**Kick-off: benchtop vacuum drying oven**

Laboratories that dry heat-sensitive powders and small parts ask us for a small vacuum oven. In air their samples scorch or oxidise. They already own a pump and want an oven that stands beside it.

**Use**
- Two shelves that come out for washing. Each takes a tray 250 mm square and 70 mm high, 4 kg loaded.
- Set point from 40 to 180 °C. Empty and under vacuum, the shelves reach 150 °C within 2.5 hours.
- Down to 2 mbar, within 10 minutes on a 2 l/s pump.
- The samples stay in view: at least 200 mm square, clear.
- The door opens at least 150° and latches with one hand, under 50 N.
- Water and solvent vapour pass through the chamber. No paint or plating inside; it must wipe clean.

**Fits**
- Pump line: KF25 flange. Air or nitrogen inlet: hose of 10 mm bore.
- Mains: 220 V, 50 Hz, IEC 60320 C14 inlet. At most 500 W, as several ovens share one circuit.
- Bench space, door shut: 700 wide, 520 deep, 520 high (mm), ports and handle included.
- At most 50 kg, for two people to lift.

**Safety**
IEC 61010-1 and 61010-2-010. No single fault may let the heating run away. Earth path at most 0.1 ohm.

**Business**
2,000 a year. Factory cost at most 600 euros.

**Means**
We have turning and milling, a paint line, laser and punch, press brakes, TIG and spot welding, routers, and an assembly and wiring floor. Regular suppliers do plastic and rubber moulding, die, sand and investment casting, forging, extrusion, pressing, spinning, springs, plating, glass, circuit boards and instrument fittings.

**Design reasoning**

**What the vacuum and the heat ask**

Two trays 250 square and 70 high, with shelves and hand room, lead to a chamber 300 wide, 300 deep and 275 high, about 25 litres. At 2 mbar the atmosphere presses on every wall with 0.1 MPa, which is 8.4 kN on the door opening alone. In vacuum, heat reaches the shelves only by radiation and contact, so the walls run hotter than the samples. I allow for 265 °C on the hottest wall, an estimate to be tested. There stainless 304 keeps a proof stress of about 115 MPa.

**Where the electrics go**

Valves, gauge, controller and relays need a cool bay 118 mm wide. Under the chamber it would raise the oven from 462 to 580 mm, and behind it the depth would grow from 461 to 579. Both break the 520 limit. Beside the chamber it gives 604 mm over the ports, against 700 allowed. A partition and 40 mm of ceramic fibre board keep the heat out of it.

**A thin chamber with hoops**

A plain flat wall needs about 6.3 mm to stay near 70 MPa (0.31 × 0.101 × 300² / t²). Those walls weigh 17 kg. Walls of 2.5 mm with three hoops of 3 × 29 weigh 9 kg. My sum by module is 47 kg with the light chamber, so the thick one would pass 50 kg. It would also take more stainless sheet, against the cost limit.

The widest bay, from the back to the first hoop, is 90 mm, which gives 0.101 × 90² / (2 × 2.5²) = 65 MPa. At the weld toes I estimate 85, against a proof stress of 107 with the wall at 320 °C, as the thermal fuse opens. Without hoops the same sheet would see about 450 MPa. The hoops themselves I estimate at 67 MPa, to be proven by test. The back is 3 mm with two channel ribs.

A deep-drawn chamber would save seams, but its tool weighs on 2,000 a year. Two identical bent halves, welded from inside, need none. Their seams lie 112 mm off centre, between the heaters' ends and the corner.

**Letting the chamber grow**

The hot chamber grows about 0.9 mm in depth. Four studs carry it on the front wall through ceramic spacers. Each nut clamps a sleeve, not the wall, and the sleeve slides in a slot that points at the chamber's axis, with 1.5 mm each way. At the rear a 2 mm bracket flexes.

**Heat through the walls**

Heated shelves would warm samples faster, but each would need a plug and a feedthrough in the vacuum, and shelves must come out for washing. So eight flat mica heaters sit outside, two each on roof, floor and both sides, clear of the hoops. Eight of 15 ohm in series give 220² / 120 = 403 W. With mains 10 % high that is 488 W, and about 500 with the power supply, so the ribbons' least resistance is still to be agreed with their maker. Loss through the board at 200 °C is about 0.07 × 0.7 × 180 / 0.04 = 220 W, and through the window about 40, which leaves power to heat with.

The shelves are 1.5 mm aluminium sheets, 292 square, with their edges folded down. They slide in stainless channels, which also stop them from tipping when drawn part-way.

**Stopping a runaway**

The controller pulses a solid state relay. A separate two-pole safety relay, a 260 °C thermostat with manual reset and a 280 °C one-shot fuse lie in the same series string. Both cut-outs sit on an aluminium pad clamped to a heater, because the chamber air is no guide in vacuum. Each end of the string has one cut-out and one relay contact, whichever way the plug is turned.

**A pane that seals itself**

A view of 200 mm calls for glass. I use a toughened pane 345 × 335 × 12.7. Supported on the gasket it sees about 0.33 × 0.101 × 283² / 12.7² = 17 MPa, low against the 120 MPa of toughened glass in EN 12150-1.

If the pane were fixed in the door, the hinges would take load as the gasket gives, an estimated 1.5 mm under vacuum. So the pane hangs on four shoulder screws and springs and can move 2 mm inward. The air's load goes through gasket and rim into the chamber.

A polycarbonate shield in front keeps fingers off. Alone before the hot pane it may reach 80 to 95 °C, and IEC 61010-1 allows 85 °C on plastic. So a toughened glass stands 4.5 mm behind it in the same silicone frame, with a heat-reflecting coat toward the pane, and the door grows no thicker. I estimate the resistances from pane to glass, glass to shield and shield to room at 0.17, 0.06 and 0.08 m²K/W. Even with the pane at 200 °C and the room at 40 °C, 160 / 0.31 = 516 W/m² then passes, and the shield stays at 40 + 516 × 0.08 = 81 °C. The glass reaches 112 °C, where polycarbonate might not last. The shield's 4 K of margin rests on estimates: both temperatures are to be tested, and if it fails, the door must grow thicker to widen the air gaps. The door's opening leaves 240 mm square clear.

**One hand on the latch**

Four springs of 7.6 N/mm, pressed 5 mm, push the pane with about 150 N. The latch carries half, near 80 N. The pane needs 4 mm at its middle, so 7.8 mm at the latch. A 24° ramp on a quarter-turn cam does this: 80 × tan(24° + 8.5°) is 51 N at 21 mm radius, or 11 N at the 100 mm handle. With the spindle's friction I expect 20 N.

**Pipes**

The suction line is 10 × 1 tube. A 6 × 1 tube has half the bore and, in viscous flow, a sixteenth of the conductance. At full pump speed the chamber needs 24.75 / 2 × ln(1013 / 2) = 77 s; with the line I estimate 5 minutes. The vent has its own line and enters under the lower shelf, so it blows no condensate from the suction line back onto samples.

**Processes at 2,000 a year**

The cost limit keeps tooling small. Cabinet, door, chamber and brackets are mostly laser-cut and folded sheet: mainly painted DC01 outside, 304 inside. The cabinet is its own frame, of 1 mm sheet spot-welded at folded laps. Moulds are spent only on pieces whose shape needs them: gasket, feet, knobs, bezel, keypad and power panel. The handle is die-cast zinc. Insulation is routed from flat board. Valves, fittings, gauge, sensors, relays, power supply, glass and fasteners are bought.

**Order of assembly**

1. Weld, coat and line the cabinet.
2. Weld and leak-test the chamber, fit and wire its heaters, slide it in from behind and fit the sleeves and nuts.
3. Fit power panel, controller and the pre-wired chassis, then valves and pipes.
4. Connect earths first, then mains and sensors; pack the passages.
5. Fit gasket and shelves, hang the door and set the keeper.
6. Close the covers and test.

**Check against the brief**

- **Trays:** met. The least height is 81 mm, under the temperature probe; the runners leave 280 mm of width. Shelves are laid out for 5 kg: 50 × 280 / 8 N·mm on 130 mm³ is 13 MPa, and 5052 keeps about 75 at 200 °C.
- **Temperature:** the set range is 30 to 200 °C. Reaching it, and 150 °C in an estimated 1.5 to 1.8 hours, is to be tested.
- **Vacuum:** 1.33 mbar is the design pressure. Pressure and pumping time are to be tested.
- **View:** met, 240 mm.
- **Door and latch:** opening met, 180°. The 20 N at the handle is an estimate, to be tested.
- **Clean interior:** met for paint, plating and wiping. Vapour meets stainless, bare aluminium, glass, silicone, PTFE, copper seals and the gauge's tube. Silicone swells in many solvents, so the buyer must name them and the gasket be tested in them.
- **Connections:** met, KF25, a barb for 10 mm hose and C14.
- **Power:** met, about 410 W at 220 V; not shown on mains 10 % high until the ribbons' least resistance is agreed.
- **Size:** met, 604 × 461 × 462.
- **Mass:** not shown yet. The specification says 42 kg and the sum by module 47, too near 50 for an estimate; the first oven will be weighed, and its insulation lightened if it is over.
- **Runaway, safety standards and earth path:** the standards are not met until the hazard at the end is cured. All else is to be tested, with each relay and cut-out failed in turn.
- **Cost:** not costed; quotes must be set against the 600 euros before release. Folded sheet, repeated pieces and few moulds serve it.

Trade-offs I accept:
- The thermostat's reset lies behind the rear cover and its insulation.
- A sensor is changed with its whole cable.
- Fibre board is heavier than wool.
- The first heating may make weld toes yield locally.
- On mains 10 % low, 200 °C may take 4.5 hours.
- The fully open door needs about 410 mm of bench on its hinge side.
- Wet loads need a trap before the pump.

Not accepted but open, and to be settled before release: whether repeated heating cracks the weld toes is to be worked out, and the control firmware is still to be proven on the board.

**Solvent vapour**

This hazard I don't accept. The model that follows doesn't have the cure yet, and that holds up its release.

The oven is not explosion-proof, and solvent vapour meets its hottest walls. A vacuum switch must keep the safety relay open until the pressure, still to be worked out, is too low for an explosion, so the oven heats only under vacuum. The switch's place on the pipes and its wiring are to be worked out too. The instructions keep solvent loads outside until the walls have cooled from the last run, and have them vented with nitrogen.

design.py (build123d, millimetres) builds the pieces and their assembly, and ends with product, the parts list, where each made piece names the folder of its shop programs. Its other words: bodies: what moves as one, the first standing still; joins: how the copies of a body hold; joints: a tree, each at 0 in the pose drawn; stops: copies that meet at the end of a range; springs: their two ends; order: each copy with the way it comes from, and how far; show: about six seconds of the product at work; bends: pressed aside as the other moves; carries: the load of its use; yearly: how many are made in a year; spec: the ratings, loads, sizes and flows of such a product; tools: tool points with their payload; harnesses: wires and cables with their ends, holds and runs, cut to length. Part 1 of 5:

FILE: design.py
"""Benchtop vacuum drying oven, 25 litres, 220 V, 400 W. The rear wall lies at y = 0 and the door faces +y."""
import math
from collections import namedtuple

from build123d import *


# Cabinet
WIDTH, HEIGHT = 580, 430
DEPTH = 360
FOOT_H, FOOT_INSET = 32, 30
FOOT_COLLAR_D, FOOT_COLLAR_H, FOOT_D, FOOT_SOLE_D = 31, 6, 27, 25
FOOT_SEAT, FOOT_WELL, FOOT_HOLE = 24, 14, 6.5  # the washer bears at the seat
MID_X, MID_Z = 231, FOOT_H + HEIGHT / 2  # axis of chamber, door and rear cover
SKIN, SHEET, COVER_T, LAP = 1, 1, 0.8, 14  # outer walls; sides; covers; spot-welded flanges
PARTITION_X = 2 * MID_X  # the face toward the service bay
CLEAR = {3: 3.4, 3.5: 4, 4: 4.5, 5: 5.5, 6: 6.6, 10: 11, 16: 16.3}  # clearance holes by thread
CLINCH = {3: (4.2, 6.3, 1.5), 4: (5.4, 7.9, 2), 5: (6.4, 8.7, 2), 6: (8.7, 11, 4)}  # clinch nuts: hole, body, height
STANDOFF = {3: (4.2, 8), 4: (7.1, 10)}  # clinch standoffs: hole, length
CLINCH_STUD_D, PLATE_STUD_D = 4, 3
PILOT = {2.9: 2.4, 3.5: 2.8}  # holes for tapping screws, in the bezel and in the door
FEET = [(x, y) for x in (FOOT_INSET, WIDTH - FOOT_INSET) for y in (FOOT_INSET, DEPTH - FOOT_INSET)]
CORNER, CORNER_T = 45, 4  # the plates in the corners that take feet and hinges
POST_W, POST_L, POST_T, POST_PITCH = 48, 230, 2, 384  # the strips behind the front wall that take chamber and keeper
WELD_NUT_FLATS, WELD_NUT_H, WELD_NUT_HOLE = 17, 8, 12.5  # DIN 929 M10
EDGE_R = 2  # corners of flat blanks

# Rear wall
COVER_W, COVER_H, COVER_GAP = 424, 389, 1.2  # the cover's corner reliefs are left open
COVER_DEPTH = 9.5
COVER_SCREWS = (401, 368)
COVER_RAIL_L, COVER_RAIL_H, COVER_RAIL_FOOT, COVER_RAIL_Y = 420, 39, 11, COVER_T + STANDOFF[4][1] - SHEET
REAR_X = 513.5  # vent slots and power panel
SLOT_L, SLOT_W, SLOT_PITCH, SLOTS, SLOT_Z = 60, 5, 10.25, 12, 337
LABEL_W, LABEL_H, LABEL_T, LABEL_R, LABEL_AT = 103, 53, 0.2, 3, (526, 431.5)
POWER_W, POWER_H, POWER_R, POWER_RIM, POWER_PROUD, POWER_DEEP, POWER_Z = 62, 112, 9, 5.25, 2.5, 10, 136
POWER_CUT, POWER_PLAY = (56, 106, 6), 0.2  # the play takes the radius at the root of the panel's flange
CATCH_PITCH, CATCH_W, CATCH_L, CATCH = 56, 10, 7, 0.3  # the panel's barbs
STRAP_W, STRAP_H, STRAP_T = 63, 34, 1.5  # behind the inlet
FUSE_ZS, FUSE_HOLE, INLET_Z = (166.5, 141), 12.4, 104.5
INLET_SCREWS, INLET_CUT = 40, (27.5, 20, 2)  # IEC 60320 C14
INLET_HEAD, INLET_SINK = 5.5, 6.5  # the screws' heads and their countersinks
INLET_PINS = [(-7, -2), (7, -2), (0, 2)]  # live, neutral, earth, looking into the inlet
EARTH_AT, EARTH_LABEL_AT, EARTH_LABEL_D = (474.5, 138), (472, 127), 11
PLASTIC, ROOT_R = 2, 0.8  # wall and inside corners of the mouldings

# Side of the service bay
HATCH_Y, HATCH_W, HATCH_H = 160, 275, 370
SIDE_COVER_W, SIDE_COVER_H, SIDE_SCREWS = 295, 406, (110, 390, 3, 2)
LOUVRE_L, LOUVRE_W, LOUVRE_H, LOUVRES = 50, 8, 4, (85, 30, 3, 11)

# Chamber
ROOM_W, ROOM_H, ROOM_D, ROOM_R = 300, 275, 300, 25
WALL, BACK_T = 2.5, 3
OUT_X, OUT_Z = ROOM_W / 2 + WALL, ROOM_H / 2 + WALL
SEAM_X = 112  # the halves meet on roof and floor, between the heaters' ends and a corner
RIM, RIM_W, RIM_T, RIM_PLAY = 7, 8, 3, 1.5  # the flange at the mouth: how far it stands out of the front wall, and its play in that wall
WALL_L = ROOM_D - RIM_T
BACK_Y = DEPTH + RIM - ROOM_D - BACK_T  # outer face of the chamber's back
ROOM_Y = BACK_Y + BACK_T + WALL_L / 2
RIB_W, RIB_H, RIB_T, RIB_PITCH = 32, 23, 2, 110  # channels across the back
LUG_T, LUG_R, LUG_W, LUG_REACH, LUG_FOOT, LUG_STUDS, SPACER_H = 4, 5, 30, 34, 19.5, (356, 180), 6
LUG_SLEEVE_D, LUG_SLEEVE_HEAD, LUG_SLEEVE_T, LUG_SLEEVE_BORE = 9, 16, 1.6, 4.3
LUG_FLOAT, LUG_SLOT_L = 0.4, 12  # the sleeve's play across its slot and along its stud, of which the paint takes 0.15; it slides 0.5 when hot
LUG_SLEEVE_L = SKIN + POST_T + LUG_FLOAT
LUG_Y = DEPTH - LUG_SLEEVE_L - SPACER_H
HOOP_T, HOOP_H, HOOP_R = 3, 29, 45  # closed frames round the walls, which carry the air's load round the corners
HOOP_YS, HOOP_JOINT, HOOP_NOTCH = (158, 238, LUG_Y - LUG_FOOT - HOOP_T / 2), 85, 3
BRACKET_T, BRACKET_W, BRACKET_FOOT, BRACKET_HOLES, BRACKET_STUD_Z, BRACKET_SCREW_Y = 2, 74, 24, 36, MID_Z - 120, 49
BEAM_T, BEAM_H, BEAM_FOOT, BEAM_Y = 1.5, 25, 30, BACK_Y + 2.5  # the angle under the bracket
BRACKET_Z = FOOT_H + SKIN + BEAM_T
RUNNER_L, RUNNER_W, RUNNER_H, RUNNER_T, RUNNER_Y = 270, 10, 18, 1.5, ROOM_Y - 10
SHELF_W, SHELF_H, SHELF_T = 292, 12, 1.5  # square, so that the runners carry it either way round
SHELF_Y, SHELF_ZS = BACK_Y + BACK_T + SHELF_W / 2, (MID_Z - 95, MID_Z + 15)
STUB_X, STUB_L, BOSS_H = MID_X + 110, 26, 12
PROBE_UP, PROBE_L, PROBE_TAIL = 110, 80, 8  # under the roof and far from the cool pane, the probe takes the shelves' temperature within 4 K

# Heaters: two on each wall
HEATER_YS, HEATER_L, HEATER_W, CARD_W, CARD_T, MICA = (112, 284), 216, 82, 74, 1, 0.5
HEATERS = 4 * len(HEATER_YS)
RIBBON_W, RIBBON_T, TURN_PITCH, WIDE_PITCH, MIDDLE_TURNS, END_TURNS = 2, 0.1, 7, 32, 8, 4  # 2.7 m of nichrome, 15 ohm
HEATER_STUDS, STUD_HOLE, BRACE_HOLE = 104, 6.5, 5  # the studs stand in the two wide turns, so that they press the whole winding
HEATER_POSTS, POST_HEAD, POST_THREAD_L, POST_LAP = 195, (14, 20, CARD_T + 2 * RIBBON_T), 12, 2.5
POST_BUSH_D, POST_BUSH_H, POST_BUSH_HOLE = 12, 3, 8
SHEATH_T, BRACE_T, BRACE_L, BRACE_W, BRACE_H = 1.5, 1, 160, 36, 8
CARD_UP = MICA + RIBBON_T  # heights of the layers over the wall
SHEATH_UP = 2 * CARD_UP + CARD_T
BRACE_UP = SHEATH_UP + SHEATH_T
BRACE_NUT_UP = BRACE_T + 0.8  # on a plain washer: a spring washer would relax in this heat
TUBE_D, TUBE_BORE, TUBE_HOLE, TUBE_UP, TUBE_ASIDE = 6, 4, 6.5, 11, 133  # ceramic tubes carry the two long leads through the hoops
TUBES = [(OUT_X + TUBE_UP, TUBE_ASIDE), (TUBE_ASIDE, OUT_Z + TUBE_UP)]  # from the chamber's axis: the link from ring to ring, the return
TUBE_LS, TUBE_END_Y, TUBE_PLAY = (150, 210), 273, 0.5

# The pad with the cut-outs and the wall sensor
PAD_HEATER, PAD_AT, PAD_Y = 2, (MID_X + 110, MID_Z + 65), BACK_Y - 7
PAD_REACH, PAD_H, PAD_T, PAD_R = 35, 100, 3, 4
PAD_THERMOSTAT, PAD_BLOCK, PAD_SENSOR = 35, -5, -40  # heights on the pad
THERMOSTAT_SCREWS, BLOCK_PITCH = 24, 12
LINK_D, LINK_L, LINK_OUT, SADDLE_W, SADDLE_T, SADDLE_SCREW = 8, 16, 18, 8, 0.5, 9  # the thermal fuse's case and its clip
BOND_AT = (MID_X + 119, MID_Z - 4)  # the chamber's earth stud
SENSOR_CABLE_D, HOT_CLIP_SCREW = 3, 7.5
HOT_CLIPS = [(0, 35, 180), (RIB_PITCH / 2, -3, 90), (26, PAD_SENSOR, 90)]  # stainless P-clips on back, rib and pad, and the heading of their studs
HOT_CLIP_UP = SADDLE_T + SENSOR_CABLE_D / 2

# Insulation
BLANKET_T, LAYERS = 20, 2
BASE_T, FLOOR_T = BEAM_H, LAYERS * BLANKET_T - BEAM_H  # the floor's upper layer passes over the beam
BLANKET_PLAY, BLANKET_R, BLANKET_ROOM, BLANKET_SLIT = 0.5, 3.5, 2, 22  # at each edge; corners; round what stands in; for pipes and leads
BLANKET_W, LINING_T = PARTITION_X - 2 * (SHEET + BLANKET_PLAY), LAYERS * BLANKET_T
ROOF_YS = (COVER_RAIL_Y + SHEET + BLANKET_PLAY, DEPTH - 2 * SKIN)  # floor and roof blankets reach from the cover rails to the front wall
SIDE_YS = (SHEET + BLANKET_T, DEPTH - SKIN - POST_T - BLANKET_T)  # side blankets from the cover's blanket to the collar
LINING_W, LINING_H = BLANKET_W - 2 * LINING_T, HEIGHT - 2 * (SKIN + SHEET + LINING_T)  # the room inside the blankets: the hoops pass with 4 to 8 all round
UPRIGHT_H = LINING_H - 2 * BLANKET_PLAY
SLIT_END_Y, PACKING_GRIP = BACK_Y - 2 * BLANKET_ROOM, 0.96  # of the slits in the bay blankets; the felt in them hugs the pipes

# Door
DOOR_W, DOOR_H, DOOR_T, DOOR_LIP = 444, 406, 22, 12
PAN_T, LINER_T = 1.5, 0.8  # the pan's folded edges are the door's frame; the liner only covers it
LINER_Y = DEPTH + 33
DOOR_Y = LINER_Y + DOOR_T
STILE_L, STILE_W, STILE_H, STILE_FLANGE, STILE_X = DOOR_H - DOOR_LIP, 22, 17.8, 11, MID_X + 163
WINDOW, WINDOW_R, REVEAL, SHIELD, SHIELD_T, SHIELD_R = 240, 15, 260, 274, 4, 5
GLAZING_T, GLAZING_W, GLAZING_GAP, GLAZING_SQUEEZE, SHIELD_ROOM = 1.5, 17, 4.5, 0.3, 1  # the silicone frame round inner glass and shield, which grows 0.55 toward each edge
GLAZING_H = 2 * (SHIELD_T + GLAZING_T) + GLAZING_GAP
GLAZING_L = SHIELD + 2 * (SHIELD_ROOM + GLAZING_T)
BEAD_H, BEAD_LIP, LINER_INSET = DOOR_T - PAN_T - LINER_T - GLAZING_H + GLAZING_SQUEEZE, 7, 2.5
LINER_EDGE, LINER_PITCH, LINER_ROW = 8, (120, 108), (-1.5, -0.5, 0.5, 1.5)
LINER_SCREWS = [(k * LINER_PITCH[0], s * (DOOR_H / 2 - LINER_EDGE)) for s in (-1, 1) for k in LINER_ROW]
LINER_SCREWS += [(s * (DOOR_W / 2 - LINER_EDGE), k * LINER_PITCH[1]) for s in (-1, 1) for k in LINER_ROW]
PANE_W, PANE_H, PANE_T, PANE_Y = 345, 335, 12.7, DEPTH + 16
LIP_SQUEEZE, FLOAT = 2, 2  # latching presses the gasket's lip and the springs by so much
RAIL_T, RAIL_LAP, BEDDING = 1.5, 7, 1
RAIL_TOP = PANE_H / 2 + BEDDING + RAIL_T
PANE_PLAY = LINER_Y - PANE_Y - PANE_T - BEDDING - RAIL_T
SPRINGS, SHOULDER_L, SHOULDER_HOLE = (30, 362), 20, 6.3
HANGER_W, HANGER_T, HANGER_FOOT, HANGER_EDGE, HANGER_SLOT = 50, 2, 11, 8, 9
SPRING_BLOCK_L, SPRING_BLOCK_W, SPRING_BLOCK_H = 44, DOOR_H - 2 * DOOR_LIP - SPRINGS[1], 20
SPRING_TAP, SPRING_TAP_L, SPRING_DRILL, SPRING_DRILL_L = 5, 12, 4.2, 15  # blind M5 holes for the shoulder screws, whose threads are 9.5 long
SEAT_Y = DOOR_Y - PAN_T - SPRING_BLOCK_H  # where springs and shoulders bear on the blocks
SPRING_Y = SEAT_Y - SHOULDER_L + FLOAT + HANGER_T
SPRING_D, SPRING_WIRE, SPRING_COILS, SPRING_FREE, SPRING_FITTED = 9, 1.2, 5, 21, SEAT_Y - SPRING_Y
PIVOT_X, PIVOT_Y, DOOR_SWING = 22, DOOR_Y - 12, 180
HINGE_T, HINGE_H, HINGE_FROM, HINGE_TO, HINGE_PLAY = 4, 32, -21, 31, 0.5
HINGE_ROOT, HINGE_R, HINGE_BUSH_D, PIN_HOLE = 18, 8, 10, 8.2
HINGE_W, HINGE_X, HINGE_SCREWS, HINGE_SCREW_UP = HINGE_TO - HINGE_FROM, PIVOT_X + (HINGE_FROM + HINGE_TO) / 2, 28, 20
HINGE_ZS = [MID_Z + s * (DOOR_H / 2 + 1 + HINGE_PLAY) for s in (-1, 1)]  # inner faces of the two leaves; a shim fills the play below
HINGE_HOLES = [(HINGE_X + s * HINGE_SCREWS / 2, z) for z in (HINGE_ZS[0] + HINGE_SCREW_UP, HINGE_ZS[1] - HINGE_SCREW_UP) for s in (-1, 1)]
HINGE_BLOCK_W, HINGE_BLOCK_H, HINGE_BLOCK_R, HINGE_BLOCK_MITRE = 18, 12, 1.5, 10
HINGE_BLOCK_Y, HINGE_BLOCK_TO = DOOR_Y - PAN_T - HINGE_BLOCK_W / 2 - PIVOT_Y, 27  # from the pivot
HEEL = (MID_X - DOOR_W / 2 + PAN_T - PIVOT_X, LINER_Y + LINER_T + 2 * PAN_T - PIVOT_Y)  # the edge of the pan's side at its corners
HINGE_BLOCK_FROM = HEEL[0] + (HINGE_BLOCK_Y - HEEL[1]) * math.tan(math.radians(HINGE_BLOCK_MITRE))
STOP_L, STOP_H, STOP_NOSE = 2 * PIVOT_Y - DOOR_Y - DEPTH - HINGE_T, 24, 14

# Latch
LATCH_X, LATCH_Z = MID_X + 198, MID_Z + 28  # the spindle; the keeper stands under it, at the chamber's middle
CAM_Y, CAM_T, CAM_R, CAM_RAMP, CAM_LAND, SQUARE = DEPTH + 14, 9.8, 23, 24, 1, 7
SPINDLE_D, JOURNAL_D, SPINDLE_L, SQUARE_PLAY, SQUARE_R, SQUARE_CORNERS = 10, 9.94, 56, 0.1, 0.5, 9.2
BUSH_FLANGE, BUSH_L, BUSH_LUG, BUSH_FLATS = 3, 28, 4, 14
WAVE_D, WAVE_BORE, WAVE_T, WAVE_H, END_PLAY = 16, 10.2, 0.25, 0.85, 0.2  # the wave washer as fitted, and how far it stands out of the bush
HANDLE_WASHER_T = 2
SOCKET_ROOM = 28  # the door's lip is cut back for the socket on the bush's nut
HANDLE_Y, HANDLE_L, HANDLE_NECK, HANDLE_T, HANDLE_PIN_UP = DOOR_Y + BUSH_FLANGE + END_PLAY + HANDLE_WASHER_T, 100, 22, 12, 10
HANDLE_W, HANDLE_TIP, HANDLE_HUB, HANDLE_WALL, HANDLE_BORE, SPRING_PIN_D = 16.5, 19, 16, 3, 21, 3
STOP_PIN_Y = DOOR_Y - BUSH_L + BUSH_LUG - SPRING_PIN_D / 2  # the wave washer draws the pin against the bush

# Control column
COLUMN_X, GAUGE_Z, CONTROL_Z, VACUUM_Z, VENT_Z, SWITCH_Z = 520, 404, 304, 212, 147, 82
SWITCH_X, LAMP_X, SWITCH_CUT, LAMP_HOLE = COLUMN_X - 18, COLUMN_X + 22, (22, 28.5), 10.2
GAUGE_D, GAUGE_SCREWS = 60, (36, 3, 90)  # radius, number, first angle
BEZEL, BEZEL_H, BEZEL_R, BEZEL_SCREWS, BEZEL_BOSS, BEZEL_PILOT, BEZEL_RIB = 96, 11, 4, (48, 82), 5.8, PILOT[2.9], 1.2
DISPLAY_W, DISPLAY_H, DISPLAY_UP, DISPLAY_PITCH = 58, 46, 10, 22
KEYS, KEY_PITCH, KEY_UP, KEYPAD_W, KEYPAD_H, KEYPAD_T = 4, 18, -27, 74, 15, 1.5
KEY_W, KEY_H, KEY_PLAY, KEY_SKIRT, KEY_HOLE = 10.5, 7.5, 0.5, 2, 8
BOARD_W, BOARD_H, BOARD_T, BOARD_R = 88, 78, 1.6, 2
BOARD_HOLES = [(-40, 34), (40, 34), (-40, -34), (0, -34), (40, -34)]
BOARD_HEADERS = {"J1": (38, 17), "J2": (38, -10), "J3": (38, -23)}  # JST XH: supply and relays, probe, wall sensor
DIAL_W, DIAL_H, DIAL_T, TICK_R, TICK_L = 96, 135, 0.8, 26, 6
KNOB_D, KNOB_H, KNOB_UP, KNOB_SEAT, KNOB_FLOOR, KNOB_WELL, KNOB_HUB = 40, 18, 8, 11, 3, 8.6, 10.4
KNOB_LOBES, KNOB_SCALLOP, SCALLOP_AT, KNOB_SOCKET, KNOB_FLATS, MARK_AT, MARK_L, MARK_W = 6, 7, 24, 6.4, 4.9, 12, 10, 1

# Pipework
MAIN_D, BRANCH_D, PIPE_WALL, MAIN_BEND, BRANCH_BEND = 10, 6, 1, 25, 18
PIPE_Y, TEE_Y, VALVE_Y = 31, 215, 328
VENT_X, VENT_JOG, VENT_JOG_Y, VENT_LIFT = 497, 30, 210, 7  # the vent pipe passes beside the fuse holders, and is lifted in between them
PIPE_SLOT, PIPE_SLOT_Y, PIPE_SLOT_ZS = (52, 22, 4), 34, (VACUUM_Z, VENT_Z + VENT_LIFT - 1)  # let both pipes and their elbows through the partition
PIPE_PLATE_W, PIPE_PLATE_ZS, PIPE_PLAY = 60, ((186, 228), (137, 184)), 1.5  # the plates over these slots, from and to; the pipes move 1 when hot
PLATE_STUD_YS, PLATE_STUD_ZS = (44, 58), (192, 178)
FITTING_REACH, VALVE_REACH, SOCKET = 26, 32, 15  # middle to the nut's end; depth of the tube in it
VALVE_SEAT = DEPTH - SKIN - VALVE_Y  # middle of a valve to its shoulder behind the front wall
STEM_TOP = DEPTH - VALVE_Y + KNOB_UP + KNOB_SEAT
GAUGE_BACK, ADAPTER_L = 28, 34
GAUGE_THREAD_D, GAUGE_THREAD_L, SPIGOT_D, SPIGOT_L, GAUGE_SEAL = 13.16, 13, 5, 2, (9.5, 5.2, 1.5)  # G1/4 B and its flat seal, EN 837-1
ADAPTER_BACK = GAUGE_BACK + GAUGE_SEAL[2]
PORT_TAIL, PORT_SOCKET, PORT_OUT = 15, 6, 24

# Electrics in the service bay, as (y, z)
CHASSIS_AT, CHASSIS_W, CHASSIS_H, CHASSIS_SCREWS = (183, 233), 222, 334, (190, 250)
CHASSIS_EARTH, COVER_EARTH = (112, 120), (117.5, 172)
CHASSIS_X = PARTITION_X + STANDOFF[4][1]  # the air behind the plate keeps it cool
SINK_AT, SINK_W, SINK_L, SINK_H, SINK_BASE, SINK_SCREWS = (152.5, 312), 110, 70, 22, 6, 100
SINK_SEAT, FINS, FIN_PITCH, FIN_ROOT, FIN_TIP = 48, 3, 8, 3, 1.8
RELAY_SCREWS = 47.6
SUPPLY_AT, SUPPLY_SCREWS = (250, 290), 68
GUARD_AT, GUARD_SCREWS = (112, 214), 68  # the safety relay
STRIP_AT, STRIP_SCREWS = (250, 175), 28
DUCT_Y, DUCT_ZS, DUCT_L, DUCT, DUCT_SLOTS, DUCT_SCREWS = 177.5, (82, 384), 175, 25, 12.5, 100  # mains below, 5 V and sensors above
REAR_TIE_Y, FRONT_TIE_Y = 81, 285  # the plate's margins, beyond the ducts' ends
TRUNK_Z, UNDER_GUARD, OVER_GUARD = 236, 162, 268  # where wires cross the plate
TIES = {"fuses": (REAR_TIE_Y, DUCT_ZS[0], 0), "switch": (FRONT_TIE_Y, DUCT_ZS[0], 0), "cover": (150, CHASSIS_EARTH[1], 0),
        "strip": (STRIP_AT[0], 214, 90), "relay": (195, TRUNK_Z, 180), "guard": (140, 205, 270), "feed": (REAR_TIE_Y, 156, 180),
        "coil": (REAR_TIE_Y, 295, 90), "sink": (REAR_TIE_Y, 345, 90), "control": (FRONT_TIE_Y, DUCT_ZS[1], 0),
        "sensors": (FRONT_TIE_Y, 325, 270)}  # bridges for cable ties, and the heading of the wires over them
TIE_SLOT, TIE_BRIDGE = (5, 2.5), 4
GROMMETS, GROMMET_HOLE, GROMMET_BORE, GROMMET_NOSE = [(50, 290), (PIPE_Y, MID_Z)], 16, 12, 4  # heater feed, sensor cables; their plugs pass
BUNDLE_D, CLIP_T, CLIP_W, CLIP_SCREW = 6, 1.2, 10, 11
CLIP_UP = CLIP_T + BUNDLE_D / 2
CLIPS = [(GROMMETS[0][0], 245), (PIPE_Y, 340)]  # P-clips on the partition take the pull off both passages
NARROW_TAB, WIDE_TAB, TAB_T, TAB_GRIP = 4.8, 6.3, 0.8, 6  # flat connectors, IEC 61210
FUSE_TABS, SWITCH_TABS, THERMOSTAT_TABS = (7, 0, 2, 1), (10, 11, 2, 2), (12, 0, 2, 1)
INLET_TIP, FUSE_TIP, SWITCH_TIP, THERMOSTAT_TIP, LAMP_L = 24, 33, 26, 22, 30  # from each unit's seat to the ends of its tabs, or to its leads

UP, DOWN = (Align.CENTER, Align.CENTER, Align.MIN), (Align.CENTER, Align.CENTER, Align.MAX)
ONWARD, CUT = (Align.MIN, Align.CENTER), Mode.SUBTRACT
PX, NX, PY, NY, PZ, NZ = (1, 0, 0), (-1, 0, 0), (0, 1, 0), (0, -1, 0), (0, 0, 1), (0, 0, -1)


# Places: each is a frame whose z points out of the face named, and whose y points up

def frame(x, y, z, z_dir=PZ, x_dir=PX):
    return Plane((x, y, z), x_dir, z_dir).location


def rear(x, z, y=0):
    return frame(x, y, z, NY, PX)


def front(x, z, y=DEPTH):
    return frame(x, y, z, PY, NX)


def side(y, z, x=PARTITION_X):
    return frame(x, y, z, PX, PY)


def aimed(spots):
    return [Pos(x, y) * Rot(0, 0, heading) for x, y, heading in spots]


def grid(dx, dy, nx=2, ny=2):
    return [Pos(dx * (i - (nx - 1) / 2), dy * (j - (ny - 1) / 2)) for j in range(ny) for i in range(nx)]


# Sketches and blanks that several pieces share

def bent(points, t, r=None):
    """Section of folded sheet: the points follow one face, the metal lies to their left, r is the inside radius."""
    r = r or t
    line = [Vector(p) for p in points]
    ways = [(b - a).normalized() for a, b in zip(line, line[1:])]
    lefts = [Vector(-way.Y, way.X) for way in ways]
    other = [p + (a + b) * (t / (1 + a.dot(b))) for p, a, b in zip(line, lefts[:1] + lefts, lefts + lefts[-1:])]
    with BuildSketch() as section:
        Polygon(*line, *other[::-1], align=None)
        for k in range(1, len(line) - 1):
            outer, inner = (line[k], other[k]) if ways[k - 1].cross(ways[k]).Z > 0 else (other[k], line[k])
            fillet(section.vertices().sort_by_distance(outer)[0], r + t)
            fillet(section.vertices().sort_by_distance(inner)[0], r)
    return section.sketch


def channel(width, depth, t, lip=0, r=None):
    """Section of a channel whose back lies on the x axis and whose legs point down, with lips turned in."""
    legs = [(width / 2, -depth), (width / 2, 0), (-width / 2, 0), (-width / 2, -depth)]
    return bent([(width / 2 - lip, -depth), *legs, (lip - width / 2, -depth)] if lip else legs, t, r)


def pan(width, height, depth, t, lip=0):
    """Sheet with four edges folded down; its outer face lies on z = 0."""
    with BuildPart() as blank:
        extrude(Plane.YZ * channel(height, depth, t, lip), width / 2 - 2 * t, both=True)
        extrude(Plane.XZ * channel(width, depth - (2 * t if lip else 0), t), height / 2 - 2 * t, both=True)
        if lip:  # the lips that are folded first stop short of the punch
            extrude(Plane.XZ * channel(width, depth, t, lip), height / 2 - depth - lip, both=True)
    return blank.part


def outline(*points):
    with BuildSketch() as shape:
        Polygon(*points, align=None)
    return shape.sketch


def half_section(*points):
    """Points (radius, z) of a piece that is revolved about z."""
    return Plane.XZ * outline(*points)


def turned(outside, bore=()):
    """A round piece from the points (radius, z) of its outside and its bore, both with z rising."""
    with BuildPart() as blank:
        revolve(half_section(*outside, *reversed(bore or [(0, outside[0][1]), (0, outside[-1][1])])), Axis.Z)
    return blank.part


ScrewEnd = namedtuple("ScrewEnd", "d pitch tip end neck shoulder")  # threaded from tip to end, then relieved to the neck's diameter


def threaded(screw):
    d, pitch, tip, end, neck, shoulder = screw
    return [(d / 2 - 0.7 * pitch, tip), (d / 2, tip + 0.7 * pitch), (d / 2, end), (neck / 2, end), (neck / 2, shoulder)]


def level(piece, z):
    """The edges that lie flat at this height."""
    return [edge for edge in piece.edges() if all(abs((edge @ u).Z - z) < 0.001 for u in (0, 0.5))]


def inner_edges(piece, z):
    """The edges round the openings of the flat faces at this height."""
    faces = piece.faces().filter_by(Plane.XY).filter_by_position(Axis.Z, z - 0.001, z + 0.001)
    return [edge for face in faces for opening in face.inner_wires() for edge in opening.edges()]


def hexagon(flats, z=0):
    with BuildSketch(Plane.XY.offset(z)) as shape:
        RegularPolygon(flats / 2, 6, major_radius=False)
    return shape.sketch


def plate(width, height, t, r=0, holes=()):
    """Flat blank on z = 0; holes are (diameter, places)."""
    with BuildPart() as blank:
        with BuildSketch():
            RectangleRounded(width, height, r) if r else Rectangle(width, height)
            for d, places in holes:
                with Locations(*places):
                    Circle(d / 2, mode=CUT)
        extrude(amount=t)
    return blank.part


def round_room(grow):
    """Width, height and corner radius of an outline that lies so far outside the chamber's inner face."""
    return ROOM_W + 2 * grow, ROOM_H + 2 * grow, ROOM_R + grow


def ring(outer, bore, length):
    with BuildPart() as blank:
        Cylinder(outer / 2, length, align=UP)
        Hole(bore / 2)
    return blank.part


# Cabinet

def cabinet_half():
    """An upright wall folded from a level one, whose far edge has two tabs that lap inside the other half."""
    tabs = [(HINGE_X + HINGE_W / 2 + LAP, PARTITION_X - LAP - 2), (PARTITION_X + 2, WIDTH - LAP - 2)]
    edge = DEPTH - SKIN
    with BuildPart() as half:
        extrude(Plane.YZ * bent([(0, HEIGHT), (0, 0), (edge, 0)], SKIN), WIDTH)
        for x0, x1 in tabs:
            with Locations(((x0 + x1) / 2, edge)):
                Box(x1 - x0 + 2 * SKIN, 5 * SKIN, 2 * SKIN, mode=CUT)  # bend reliefs
            extrude(Plane.YZ.offset(x0) * bent([(edge - LAP, 0), (edge, 0), (edge, LAP + SKIN)], SKIN), x1 - x0)
    return half.part


def make_back_and_floor():
    with BuildPart() as back:
        add(cabinet_half())
        with BuildSketch(Plane.XZ.shift_origin((0, 0, -FOOT_H))):
            with Locations((MID_X, MID_Z)):
                Rectangle(COVER_W + 2 * COVER_GAP, COVER_H + 2 * COVER_GAP)
            with Locations((REAR_X, SLOT_Z)), GridLocations(0, SLOT_PITCH, 1, SLOTS):
                SlotOverall(SLOT_L, SLOT_W)
            with Locations((REAR_X, POWER_Z)):
                RectangleRounded(*POWER_CUT)
            with Locations(EARTH_AT):
                Circle(CLEAR[4] / 2)
        extrude(amount=-SKIN, mode=CUT)
        with BuildSketch():
            with Locations(*FEET):
                Circle(CLINCH[6][0] / 2)
            with Locations((MID_X, BRACKET_SCREW_Y)), GridLocations(BRACKET_HOLES, 0, 2, 1):
                Circle(CLEAR[5] / 2)
        extrude(amount=SKIN, mode=CUT)
    return back.part


LUG_SLOTS = [stud * Rot(0, 0, math.degrees(math.atan2(stud.position.Y, stud.position.X))) for stud in grid(*LUG_STUDS)]  # they point at the chamber's axis


def make_front_and_top():
    with BuildPart() as wall:
        with Locations(Location((0, DEPTH, HEIGHT), (180, 0, 0))):
            add(cabinet_half())
        with BuildSketch(Plane((0, DEPTH, -FOOT_H), PX, NY)):
            with Locations((MID_X, MID_Z)):
                RectangleRounded(*round_room(RIM_W + RIM_PLAY))
                with Locations(*LUG_SLOTS):
                    SlotOverall(LUG_SLOT_L + 1, LUG_SLEEVE_D + LUG_FLOAT + 1)  # wider than the posts' slots, which guide
            with Locations(*HINGE_HOLES):
                Circle(CLEAR[6] / 2)
            with Locations((LATCH_X, MID_Z)):
                Circle(CLEAR[10] / 2)
            with Locations((COLUMN_X, GAUGE_Z)):
                Circle(GAUGE_D / 2 + 0.5)
                with PolarLocations(*GAUGE_SCREWS):
                    Circle(CLINCH[3][0] / 2)
            with Locations((COLUMN_X, CONTROL_Z)):
                with Locations((0, DISPLAY_UP)):
                    RectangleRounded(DISPLAY_W, DISPLAY_H, EDGE_R)
                with Locations((0, KEY_UP)), GridLocations(KEY_PITCH, 0, KEYS, 1):
                    Circle(KEY_HOLE / 2)
                with Locations(*BOARD_HOLES):
                    Circle(STANDOFF[3][0] / 2)
                with GridLocations(*BEZEL_SCREWS, 2, 2):
                    Circle(CLEAR[3] / 2)
            with Locations((COLUMN_X, VACUUM_Z), (COLUMN_X, VENT_Z)):
                Circle(CLEAR[16] / 2)
            with Locations((SWITCH_X, SWITCH_Z)):
                Rectangle(*SWITCH_CUT)
            with Locations((LAMP_X, SWITCH_Z)):
                Circle(LAMP_HOLE / 2)
        extrude(amount=SKIN, mode=CUT)
    return wall.part


ON_SIDE = Plane.XY.shift_origin((-DEPTH / 2, -MID_Z, 0))  # a side pan's face, in the cabinet's y and z


def side_pan():
    return pan(DEPTH - 2 * SKIN, HEIGHT - 2 * SKIN, LAP, SHEET)


def cornered_side(level_gaps, upright_gaps=()):
    """At the corners named by their signs, a flange gives way to a corner plate, and the wall runs on flat beside a bend relief."""
    x, y, gap = DEPTH / 2 - SKIN, HEIGHT / 2 - SKIN, CORNER + SHEET
    places = [Pos(sx * (x - 2 * SHEET), sy * y) * Rot(0, 0, 90 + 90 * sx) for sx, sy in level_gaps]
    places += [Pos(sx * x, sy * (y - 2 * SHEET)) * Rot(0, 0, -90 * sy) for sx, sy in upright_gaps]
    with BuildPart() as wall:
        add(side_pan())
        with BuildSketch():
            with Locations(*places):
                Rectangle(gap, 5 * SHEET, align=ONWARD)
        extrude(amount=-LAP, mode=CUT)
        with BuildSketch():
            with Locations(*places):
                Rectangle(gap - SHEET, 5 * SHEET, align=ONWARD)
            Rectangle(2 * x, 2 * y, mode=Mode.INTERSECT)
        extrude(amount=-SHEET)
    return wall.part


def make_hinge_side():
    return cornered_side([(-1, -1), (1, -1), (-1, 1)], [(-1, -1), (-1, 1)])


def make_bay_side():
    with BuildPart() as wall:
        add(cornered_side([(-1, -1), (1, -1)]))
        with BuildSketch(ON_SIDE):
            with Locations((HATCH_Y, MID_Z)):
                RectangleRounded(HATCH_W, HATCH_H, 4)
                with GridLocations(*SIDE_SCREWS):
                    Circle(CLINCH[4][0] / 2)
            with Locations((VALVE_Y, VACUUM_Z), (VALVE_Y, VENT_Z)):
                Circle(CLEAR[16] / 2)
        extrude(amount=-SHEET, mode=CUT)
    return wall.part


def make_partition():
    with BuildPart() as wall:
        add(side_pan())
        with BuildSketch(ON_SIDE):
            with Locations(*[(PIPE_SLOT_Y, z) for z in PIPE_SLOT_ZS]):
                RectangleRounded(*PIPE_SLOT)
            with Locations(*GROMMETS):
                Circle(GROMMET_HOLE / 2)
            with Locations(CHASSIS_AT), GridLocations(*CHASSIS_SCREWS, 2, 2):
                Circle(STANDOFF[4][0] / 2)
            with Locations(*[(y + CLIP_SCREW, z) for y, z in CLIPS]):
                Circle(CLINCH_STUD_D / 2)
            with Locations(*[(y, z) for z in PLATE_STUD_ZS for y in PLATE_STUD_YS]):
                Circle(PLATE_STUD_D / 2)
        extrude(amount=-SHEET, mode=CUT)
    return wall.part


def slot_plate(d, pipe_z, span, stud_z):
    """It drops over a fitted pipe, which is the z axis, shuts the partition's slot and keeps the packing in."""
    foot, top = [z - pipe_z for z in span]
    with BuildPart() as cover:
        with BuildSketch() as shape:
            with Locations((PIPE_SLOT_Y - PIPE_Y, (foot + top) / 2)):
                Rectangle(PIPE_PLATE_W, top - foot)
            with Locations((0, foot)):
                SlotCenterToCenter(-2 * foot, d + 2 * PIPE_PLAY, rotation=90, mode=CUT)
            fillet(shape.vertices() - shape.edges().filter_by(GeomType.CIRCLE).vertices(), EDGE_R)
            with Locations(*[(y - PIPE_Y, stud_z - pipe_z) for y in PLATE_STUD_YS]):
                Circle(CLEAR[PLATE_STUD_D] / 2, mode=CUT)
        extrude(amount=SHEET)
    return cover.part


def make_suction_plate():
    return slot_plate(MAIN_D, VACUUM_Z, PIPE_PLATE_ZS[0], PLATE_STUD_ZS[0])


def make_vent_plate():
    return slot_plate(BRANCH_D, VENT_Z, PIPE_PLATE_ZS[1], PLATE_STUD_ZS[1])


def make_chassis_plate():
    with BuildPart() as chassis:
        add(plate(CHASSIS_W, CHASSIS_H, SHEET, 4, [(CLEAR[4], grid(*CHASSIS_SCREWS))]))
        with BuildSketch(Plane.XY.shift_origin(-Vector(CHASSIS_AT))):
            with Locations(SINK_AT), GridLocations(SINK_SCREWS, 0, 2, 1):
                Circle(CLINCH[4][0] / 2)
            with Locations(STRIP_AT), GridLocations(STRIP_SCREWS, 0, 2, 1):
                Circle(CLINCH[3][0] / 2)
            with Locations(SUPPLY_AT), GridLocations(0, SUPPLY_SCREWS, 1, 2):
                Circle(CLINCH[3][0] / 2)
            with Locations(GUARD_AT), GridLocations(0, GUARD_SCREWS, 1, 2):
                Circle(CLINCH[3][0] / 2)
            with Locations(*[(DUCT_Y, z) for z in DUCT_ZS]), GridLocations(DUCT_SCREWS, 0, 2, 1):
                Circle(CLINCH[3][0] / 2)
            with Locations(CHASSIS_EARTH):
                Circle(CLINCH_STUD_D / 2)
            with Locations(*aimed(TIES.values())), GridLocations(0, TIE_BRIDGE + TIE_SLOT[1], 1, 2):
                SlotOverall(*TIE_SLOT)
        extrude(amount=SHEET, mode=CUT)
    return chassis.part


def make_cover_rail():
    with BuildPart() as rail:
        extrude(Plane.YZ * bent([(0, COVER_RAIL_H), (0, 0), (COVER_RAIL_FOOT, 0)], SHEET), COVER_RAIL_L / 2, both=True)
        with BuildSketch(Plane.XZ):
            with Locations((0, (HEIGHT - COVER_SCREWS[1]) / 2 - SKIN)), GridLocations(COVER_SCREWS[0], 0, 2, 1):
                Circle(STANDOFF[4][0] / 2)
            with GridLocations(PARTITION_X - 2 * SHEET, 0, 2, 1):
                Rectangle(2 * (CORNER + CORNER_T), 2 * (CORNER_T + SHEET))  # clears the foot plate, either way round
        extrude(amount=-COVER_RAIL_FOOT, mode=CUT)
    return rail.part


def make_floor_beam():
    """Carries the rear of the chamber. Its foot is spot-welded to the floor; its web runs on past the foot plate to the side wall, and to the partition."""
    span = PARTITION_X - 2 * SHEET
    with BuildPart() as beam:
        extrude(Plane.YZ * bent([(-BEAM_FOOT, 0), (0, 0), (0, BEAM_H)], BEAM_T), span / 2, both=True)
        with GridLocations(span, 0, 2, 1):
            Box(2 * (CORNER + SHEET), 2 * BEAM_FOOT, CORNER_T + SHEET, align=UP, mode=CUT)
        with Locations((0, BRACKET_SCREW_Y - BEAM_Y)), GridLocations(BRACKET_HOLES, 0, 2, 1):
            Hole(CLEAR[6] / 2)  # wide for M5, as the beam is welded in
    return beam.part


def make_foot_plate():
    """The foot's screw is the z axis; the edge at -x is welded to the side wall, the others to the floor."""
    with BuildPart() as gusset:
        with BuildSketch():
            with Locations((SHEET - FOOT_INSET, 3 * SKIN - FOOT_INSET)):
                RectangleRounded(CORNER, CORNER - 2 * SKIN, EDGE_R, align=Align.MIN)
            Circle(CLINCH[6][0] / 2, mode=CUT)
        extrude(amount=CORNER_T)
    return gusset.part


def make_hinge_plate():
    """An angle welded to front, side and floor or roof: it leads the door's moment into their planes, and the lower one takes a foot."""
    with BuildPart() as angle:
        extrude(Plane.YZ * bent([(-CORNER, 0), (0, 0), (0, CORNER)], CORNER_T), HINGE_W / 2, both=True)
        with Locations((FOOT_INSET - HINGE_X, SKIN - FOOT_INSET)):
            Hole(CLINCH[6][0] / 2)
        with BuildSketch(Plane.XZ):
            with Locations(*[(x - HINGE_X, z - FOOT_H - SKIN) for x, z in HINGE_HOLES[:2]]):
                Circle(CLINCH[6][0] / 2)
        extrude(amount=CORNER_T, mode=CUT)
    return angle.part


def make_front_post():
    """Doubles the front wall, and guides two of the chamber's sleeves in radial slots; on the latch side it ties them to the keeper."""
    with BuildPart() as post:
        with BuildSketch():
            RectangleRounded(POST_W, POST_L, EDGE_R)
            with Locations((-POST_PITCH / 2, 0)), Locations(*LUG_SLOTS[1::2]):
                SlotOverall(LUG_SLOT_L, LUG_SLEEVE_D + LUG_FLOAT, mode=CUT)
            with Locations((LATCH_X - MID_X - POST_PITCH / 2, 0)):
                Circle(WELD_NUT_HOLE / 2, mode=CUT)
        extrude(amount=POST_T)
    return post.part


def make_rear_cover():
    with BuildPart() as cover:
        add(pan(COVER_W, COVER_H, COVER_DEPTH, COVER_T))
        with GridLocations(*COVER_SCREWS, 2, 2):
            Hole(CLEAR[5] / 2)  # wide for M4, so that the gap can be set even
    return cover.part


def louvre_hood():
    """The shape of a louvre, open toward -y."""
    with BuildPart() as hood:
        extrude(Plane.YZ * outline((-LOUVRE_W / 2, 0), (LOUVRE_W / 2, 0), (-LOUVRE_W / 2, LOUVRE_H)), LOUVRE_L / 2, both=True)
        ends = outline((-LOUVRE_L / 2, 0), (LOUVRE_L / 2, 0), (LOUVRE_L / 2 - LOUVRE_H, LOUVRE_H), (LOUVRE_H - LOUVRE_L / 2, LOUVRE_H))
        extrude(Plane.XZ * ends, LOUVRE_W, both=True, mode=Mode.INTERSECT)
    return hood.part


def make_side_cover():
    hood = louvre_hood()
    with BuildPart() as cover:
        add(plate(SIDE_COVER_W, SIDE_COVER_H, COVER_T, holes=[(CLEAR[4], grid(*SIDE_SCREWS))]))
        with Locations((0, 0, COVER_T)), GridLocations(*LOUVRES):
            add(hood)
        with GridLocations(*LOUVRES):
            add(hood, mode=CUT)
    return cover.part


def make_foot():
    with BuildPart() as foot:
        revolve(half_section((FOOT_WELL / 2 + 0.5, 0), (FOOT_SOLE_D / 2, 0), (FOOT_D / 2, FOOT_SEAT), (FOOT_COLLAR_D / 2, FOOT_H - FOOT_COLLAR_H),
                             (FOOT_COLLAR_D / 2, FOOT_H), (FOOT_HOLE / 2, FOOT_H), (FOOT_HOLE / 2, FOOT_SEAT), (FOOT_WELL / 2, FOOT_SEAT)), Axis.Z)
        fillet(foot.edges().group_by(Axis.Z)[0].sort_by(SortBy.LENGTH)[-1], 1.5)
    return foot.part


def make_rating_label():
    return plate(LABEL_W, LABEL_H, LABEL_T, LABEL_R)


def make_earth_label():
    with BuildPart() as label:
        Cylinder(EARTH_LABEL_D / 2, LABEL_T, align=UP)
    return label.part


DIAL_HOLES = grid(0, VACUUM_Z - VENT_Z, 1, 2)
TICKS = [DIAL_HOLES[k] * Rot(0, 0, angle) * Pos(TICK_R, 0) for k, angle in ((0, 90), (1, 90), (1, 180))]  # vent shut; vacuum shut, open


def make_dial_plate():
    with BuildPart() as dial:
        add(plate(DIAL_W, DIAL_H, DIAL_T, 4, [(CLEAR[16], DIAL_HOLES)]))
        with BuildSketch(Plane.XY.offset(DIAL_T)):
            with Locations(*TICKS):
                Rectangle(TICK_L, 0.4)
        extrude(amount=-0.3, mode=CUT)
    return dial.part

def make_power_panel():
    root, tip, ledge = POWER_CUT[0] / 2 - 2 * POWER_PLAY, POWER_CUT[0] / 2 + CATCH, -SKIN - 0.3
    with BuildPart() as panel:
        with BuildSketch():
            RectangleRounded(POWER_W, POWER_H, POWER_R)
        extrude(amount=POWER_PROUD)
        fillet(panel.edges().group_by(Axis.Z)[-1], 1.8)
        with BuildSketch():
            RectangleRounded(POWER_CUT[0] - 2 * POWER_PLAY, POWER_CUT[1] - 2 * POWER_PLAY, POWER_CUT[2] - POWER_PLAY)
        extrude(amount=-POWER_DEEP - PLASTIC, taper=1)
        with BuildSketch(Plane.XY.offset(POWER_PROUD)):
            RectangleRounded(POWER_W - 2 * POWER_RIM, POWER_H - 2 * POWER_RIM, POWER_R - POWER_RIM)
        extrude(amount=-POWER_DEEP - POWER_PROUD, taper=1, mode=CUT)
        fillet(inner_edges(panel, POWER_PROUD), 1.8)
        fillet(inner_edges(panel, 0), POWER_PLAY)
        fillet(level(panel, -POWER_DEEP), 0.7)
        fillet(level(panel, -POWER_DEEP - PLASTIC), PLASTIC)
        with BuildSketch(Plane.XZ.offset(-CATCH_PITCH / 2), Plane.XZ.offset(CATCH_PITCH / 2)):  # barbs that catch behind the wall
            Polygon((root, ledge), (root, -CATCH_L), (tip, ledge - CATCH), (tip, ledge), align=None)
            mirror(about=Plane.YZ)
        extrude(amount=CATCH_W / 2, both=True)
        fillet([edge for edge in level(panel, ledge) if abs(edge.center().X) < POWER_CUT[0] / 2 - POWER_PLAY], POWER_PLAY)
        with BuildSketch(Plane.XY.offset(-POWER_DEEP)):
            with Locations(*[(0, z - POWER_Z) for z in FUSE_ZS]):
                Circle(FUSE_HOLE / 2)
            with Locations((0, INLET_Z - POWER_Z)):
                RectangleRounded(*INLET_CUT)
                with GridLocations(INLET_SCREWS, 0, 2, 1):
                    Circle(CLEAR[3] / 2)
        extrude(amount=-PLASTIC, mode=CUT)
    return panel.part


def make_inlet_strap():
    """It lies under the inlet's nuts, and its legs lead the pull of the plug into the rear wall."""
    with BuildPart() as strap:
        extrude(Plane.XZ * channel(STRAP_W, POWER_DEEP + PLASTIC + STRAP_T - SKIN, STRAP_T), STRAP_H / 2, both=True)
        with BuildSketch():
            RectangleRounded(INLET_CUT[0] + 1, INLET_CUT[1] + 1, INLET_CUT[2])
            with GridLocations(INLET_SCREWS, 0, 2, 1):
                Circle(CLEAR[3] / 2)
        extrude(amount=-STRAP_T, mode=CUT)
    return strap.part


# Chamber

def make_chamber_half():
    """A side wall with most of the roof and a strip of the floor; the other half is turned over."""
    face = [(OUT_Z, -OUT_X - SEAM_X), (OUT_Z, 0), (-OUT_Z, 0), (-OUT_Z, SEAM_X - OUT_X)]
    with BuildPart() as half:
        extrude(Plane.XZ * bent(face, WALL, ROOM_R), WALL_L / 2, both=True)
    return half.part


def make_chamber_back():
    holes = [(14.2, [(0, PROBE_UP)]), *[(d + 0.2, [(STUB_X - MID_X, z - MID_Z)]) for d, z in ((MAIN_D, VACUUM_Z), (BRANCH_D, VENT_Z))]]
    width, height, r = round_room(WALL)
    return plate(width, height, BACK_T, r, holes)


def make_chamber_rim():
    """Welded to the walls from inside. Its unbroken face spreads the pane's 10 kN over the gasket at 1.1 MPa."""
    with BuildPart() as rim:
        with BuildSketch():
            RectangleRounded(*round_room(RIM_W))
            RectangleRounded(*round_room(0), mode=CUT)
        extrude(amount=RIM_T)
    return rim.part


def make_hoop_half():
    """Two are drawn tight round the chamber and butt welded over its roof and floor, where the bending changes its sign."""
    x, y = OUT_X + HOOP_H, OUT_Z + HOOP_H
    with BuildPart() as hoop:
        with BuildSketch():
            RectangleRounded(2 * x, 2 * y, HOOP_R)
            RectangleRounded(*round_room(WALL), mode=CUT)
            Polygon((HOOP_JOINT, y), (HOOP_JOINT, 0), (-HOOP_JOINT, 0), (-HOOP_JOINT, -y), (x, -y), (x, y), align=None, mode=Mode.INTERSECT)
            with Locations((SEAM_X, -OUT_Z)):
                Circle(HOOP_NOTCH, mode=CUT)  # clears the wall's seam
            with Locations(*[(across, -up) for across, up in TUBES]):
                Circle(TUBE_HOLE / 2, mode=CUT)  # near the neutral axis of hoop and wall
        extrude(amount=HOOP_T)
    return hoop.part


def make_back_rib():
    with BuildPart() as rib:
        extrude(Plane.XZ * channel(RIB_W, RIB_H, RIB_T), ROOM_H / 2, both=True)
    return rib.part


def make_runner():
    with BuildPart() as runner:
        extrude(Plane.XZ * channel(RUNNER_H, RUNNER_W, RUNNER_T), RUNNER_L / 2, both=True)
    return runner.part


def make_chamber_lug():
    """Its welded stud carries the ceramic spacer and leads the chamber into the front wall."""
    with BuildPart() as lug:
        extrude(Plane.XZ * bent([(LUG_REACH, 0), (0, 0), (0, -LUG_FOOT)], LUG_T, LUG_R), LUG_W / 2, both=True)
    return lug.part


LUG_SLEEVE_OUTSIDE = [(LUG_SLEEVE_D / 2 - 0.2, -LUG_SLEEVE_L), (LUG_SLEEVE_D / 2, 0.4 - LUG_SLEEVE_L), (LUG_SLEEVE_D / 2, 0), (LUG_SLEEVE_HEAD / 2, 0),
                      (LUG_SLEEVE_HEAD / 2, LUG_SLEEVE_T)]


def make_lug_sleeve():
    """The nut clamps it on the ceramic spacer. It is longer than wall and post are thick, so that it slides in their slots as the chamber grows."""
    with BuildPart() as guide:
        add(turned(LUG_SLEEVE_OUTSIDE))
        Hole(LUG_SLEEVE_BORE / 2)
    return guide.part


def make_chamber_bracket():
    studs = BRACKET_STUD_Z - BRACKET_Z
    with BuildPart() as bracket:
        extrude(Plane.YZ * bent([(-BRACKET_FOOT, 0), (0, 0), (0, studs + 12)], BRACKET_T), BRACKET_W / 2, both=True)
        with Locations((0, BRACKET_SCREW_Y - BACK_Y)), GridLocations(BRACKET_HOLES, 0, 2, 1):
            Hole(CLINCH[5][0] / 2)
        with BuildSketch(Plane.XZ):
            with Locations((0, studs)), GridLocations(BRACKET_HOLES, 0, 2, 1):
                Circle(STUD_HOLE / 2)
        extrude(amount=BRACKET_T, mode=CUT)
    return bracket.part


PROBE_THREAD = (10, 1)
BOSS_OUTSIDE = [(6.7, -BACK_T), (7, 0.3 - BACK_T), (7, 0), (9, 0), (9, BOSS_H - 0.5), (8.5, BOSS_H)]


def make_probe_boss():
    """Its end is the face for a copper ring DIN 7603 10 x 14."""
    with BuildPart() as boss:
        add(turned(BOSS_OUTSIDE))
        Hole(PROBE_THREAD[0] / 2)
    return boss.part


def make_chamber_stub():
    return ring(MAIN_D, MAIN_D - 2 * PIPE_WALL, STUB_L)


def make_vent_stub():
    """It lets the air in under the lower shelf."""
    return ring(BRANCH_D, BRANCH_D - 2 * PIPE_WALL, STUB_L)


PAD_M3 = [*[(s * THERMOSTAT_SCREWS / 2, PAD_THERMOSTAT) for s in (-1, 1)], *[(0, PAD_BLOCK + s * BLOCK_PITCH / 2) for s in (-1, 1)],
          (-LINK_OUT - SADDLE_SCREW, PAD_BLOCK), (0, PAD_SENSOR),
          (HOT_CLIPS[2][0], PAD_SENSOR + HOT_CLIP_SCREW)]  # thermostat, terminal block, fuse clip, wall sensor, its cable's clip


def make_thermostat_pad():
    """Its bar is clamped on a heater's sheath and leads that heat round the corner, to where the rear cover gives access."""
    heel, bar = MID_X + OUT_X + BRACE_UP + PAD_T - PAD_AT[0], PAD_Y - HEATER_YS[0]
    with BuildPart() as pad:
        extrude(Plane.XZ * bent([(heel, bar + BRACE_W / 2), (heel, 0), (-PAD_REACH, 0)], PAD_T, PAD_R), PAD_H / 2, both=True)
        with BuildSketch(Plane((heel, MID_Z - PAD_AT[1], bar), PY, PX)):
            RectangleRounded(BRACE_L, BRACE_W, EDGE_R)
            Rectangle(BRACE_L / 2, BRACE_W / 2, align=Align.MIN)
            with GridLocations(HEATER_STUDS, 0, 2, 1):
                Circle(BRACE_HOLE / 2, mode=CUT)
        extrude(amount=-PAD_T)
        with Locations(*PAD_M3):
            Hole(CLINCH[3][0] / 2)
    return pad.part


# The gasket's section: heights over the front wall, and widths from the chamber's inner face
GASKET_LAND, GASKET_LIP, GASKET_GROOVE = PANE_Y - DEPTH, PANE_Y - DEPTH + LIP_SQUEEZE, 12
GASKET_FLARE, GASKET_SKIRT, GASKET_CUFF, GASKET_GRIP, GASKET_HOOK, GASKET_HOOK_L = 17, 12, -1, 0.5, 1.5, 100


def make_gasket():
    """Silicone of 60 Shore A: the skirt is stretched over the rim, four ribs hook behind it, and the tapered cuff stays outside the shelves' way.
    The lip makes the first seal with 70 N; the latched pane rests on the land, which gives a sixth under vacuum."""
    lip, land, groove, edge = GASKET_LIP, GASKET_LAND, GASKET_GROOVE, RIM_W - GASKET_GRIP
    hook = outline((RIM_W, RIM - RIM_T), (RIM_W - GASKET_HOOK, RIM - RIM_T - 0.5), (RIM_W - GASKET_HOOK, 2.5), (RIM_W + 1, 0.5))
    with BuildPart() as gasket:
        with BuildSketch(mode=Mode.PRIVATE) as mouth:
            RectangleRounded(*round_room(0))
        with BuildSketch(Plane.XZ.shift_origin((ROOM_W / 2, 0, 0))):
            Polygon((GASKET_CUFF, RIM), (GASKET_CUFF / 2, RIM - RIM_T), (0, RIM - RIM_T), (0, RIM), (edge, RIM), (edge, 2), (RIM_W + 1, 0), (GASKET_SKIRT, 0),
                    (GASKET_SKIRT, groove - 1.5), (GASKET_FLARE, lip - 0.5), (GASKET_FLARE - 1, lip), (GASKET_SKIRT - 1.5, groove), (RIM_W + 1, groove),
                    (RIM_W + 0.5, land), (-0.5, land), (GASKET_CUFF, land - 2), align=None)
        sweep(path=mouth.sketch.wire())
        for k, across in enumerate((ROOM_W, ROOM_H) * 2):
            extrude(Rot(0, 0, 90 * k) * Pos(across / 2, 0) * (Plane.XZ * hook), GASKET_HOOK_L / 2, both=True)
    return gasket.part


def make_shelf():
    return pan(SHELF_W, SHELF_W, SHELF_H, SHELF_T)


# Heaters and insulation

STUD_HOLES = (STUD_HOLE, grid(HEATER_STUDS, 0, 2, 1))
POSTS = grid(HEATER_POSTS, 0, 2, 1)


def make_inner_mica():
    return plate(HEATER_L, HEATER_W, MICA, 3, [STUD_HOLES])


def make_mica_card():
    """Its two windows keep the heads of the terminal posts from turning."""
    with BuildPart() as card:
        add(plate(HEATER_L, CARD_W, CARD_T, 3, [STUD_HOLES]))
        with BuildSketch():
            with Locations(*POSTS):
                RectangleRounded(POST_HEAD[0] + 0.4, POST_HEAD[1] + 0.4, 0.5)
        extrude(amount=CARD_T, mode=CUT)
    return card.part


def make_outer_mica():
    return plate(HEATER_L, HEATER_W, MICA, 3, [STUD_HOLES, (CLEAR[3], POSTS)])


def make_heater_sheath():
    """Aluminium, which evens out the heat along the winding."""
    return plate(HEATER_L, HEATER_W, SHEATH_T, 3, [STUD_HOLES, (POST_BUSH_HOLE, POSTS)])
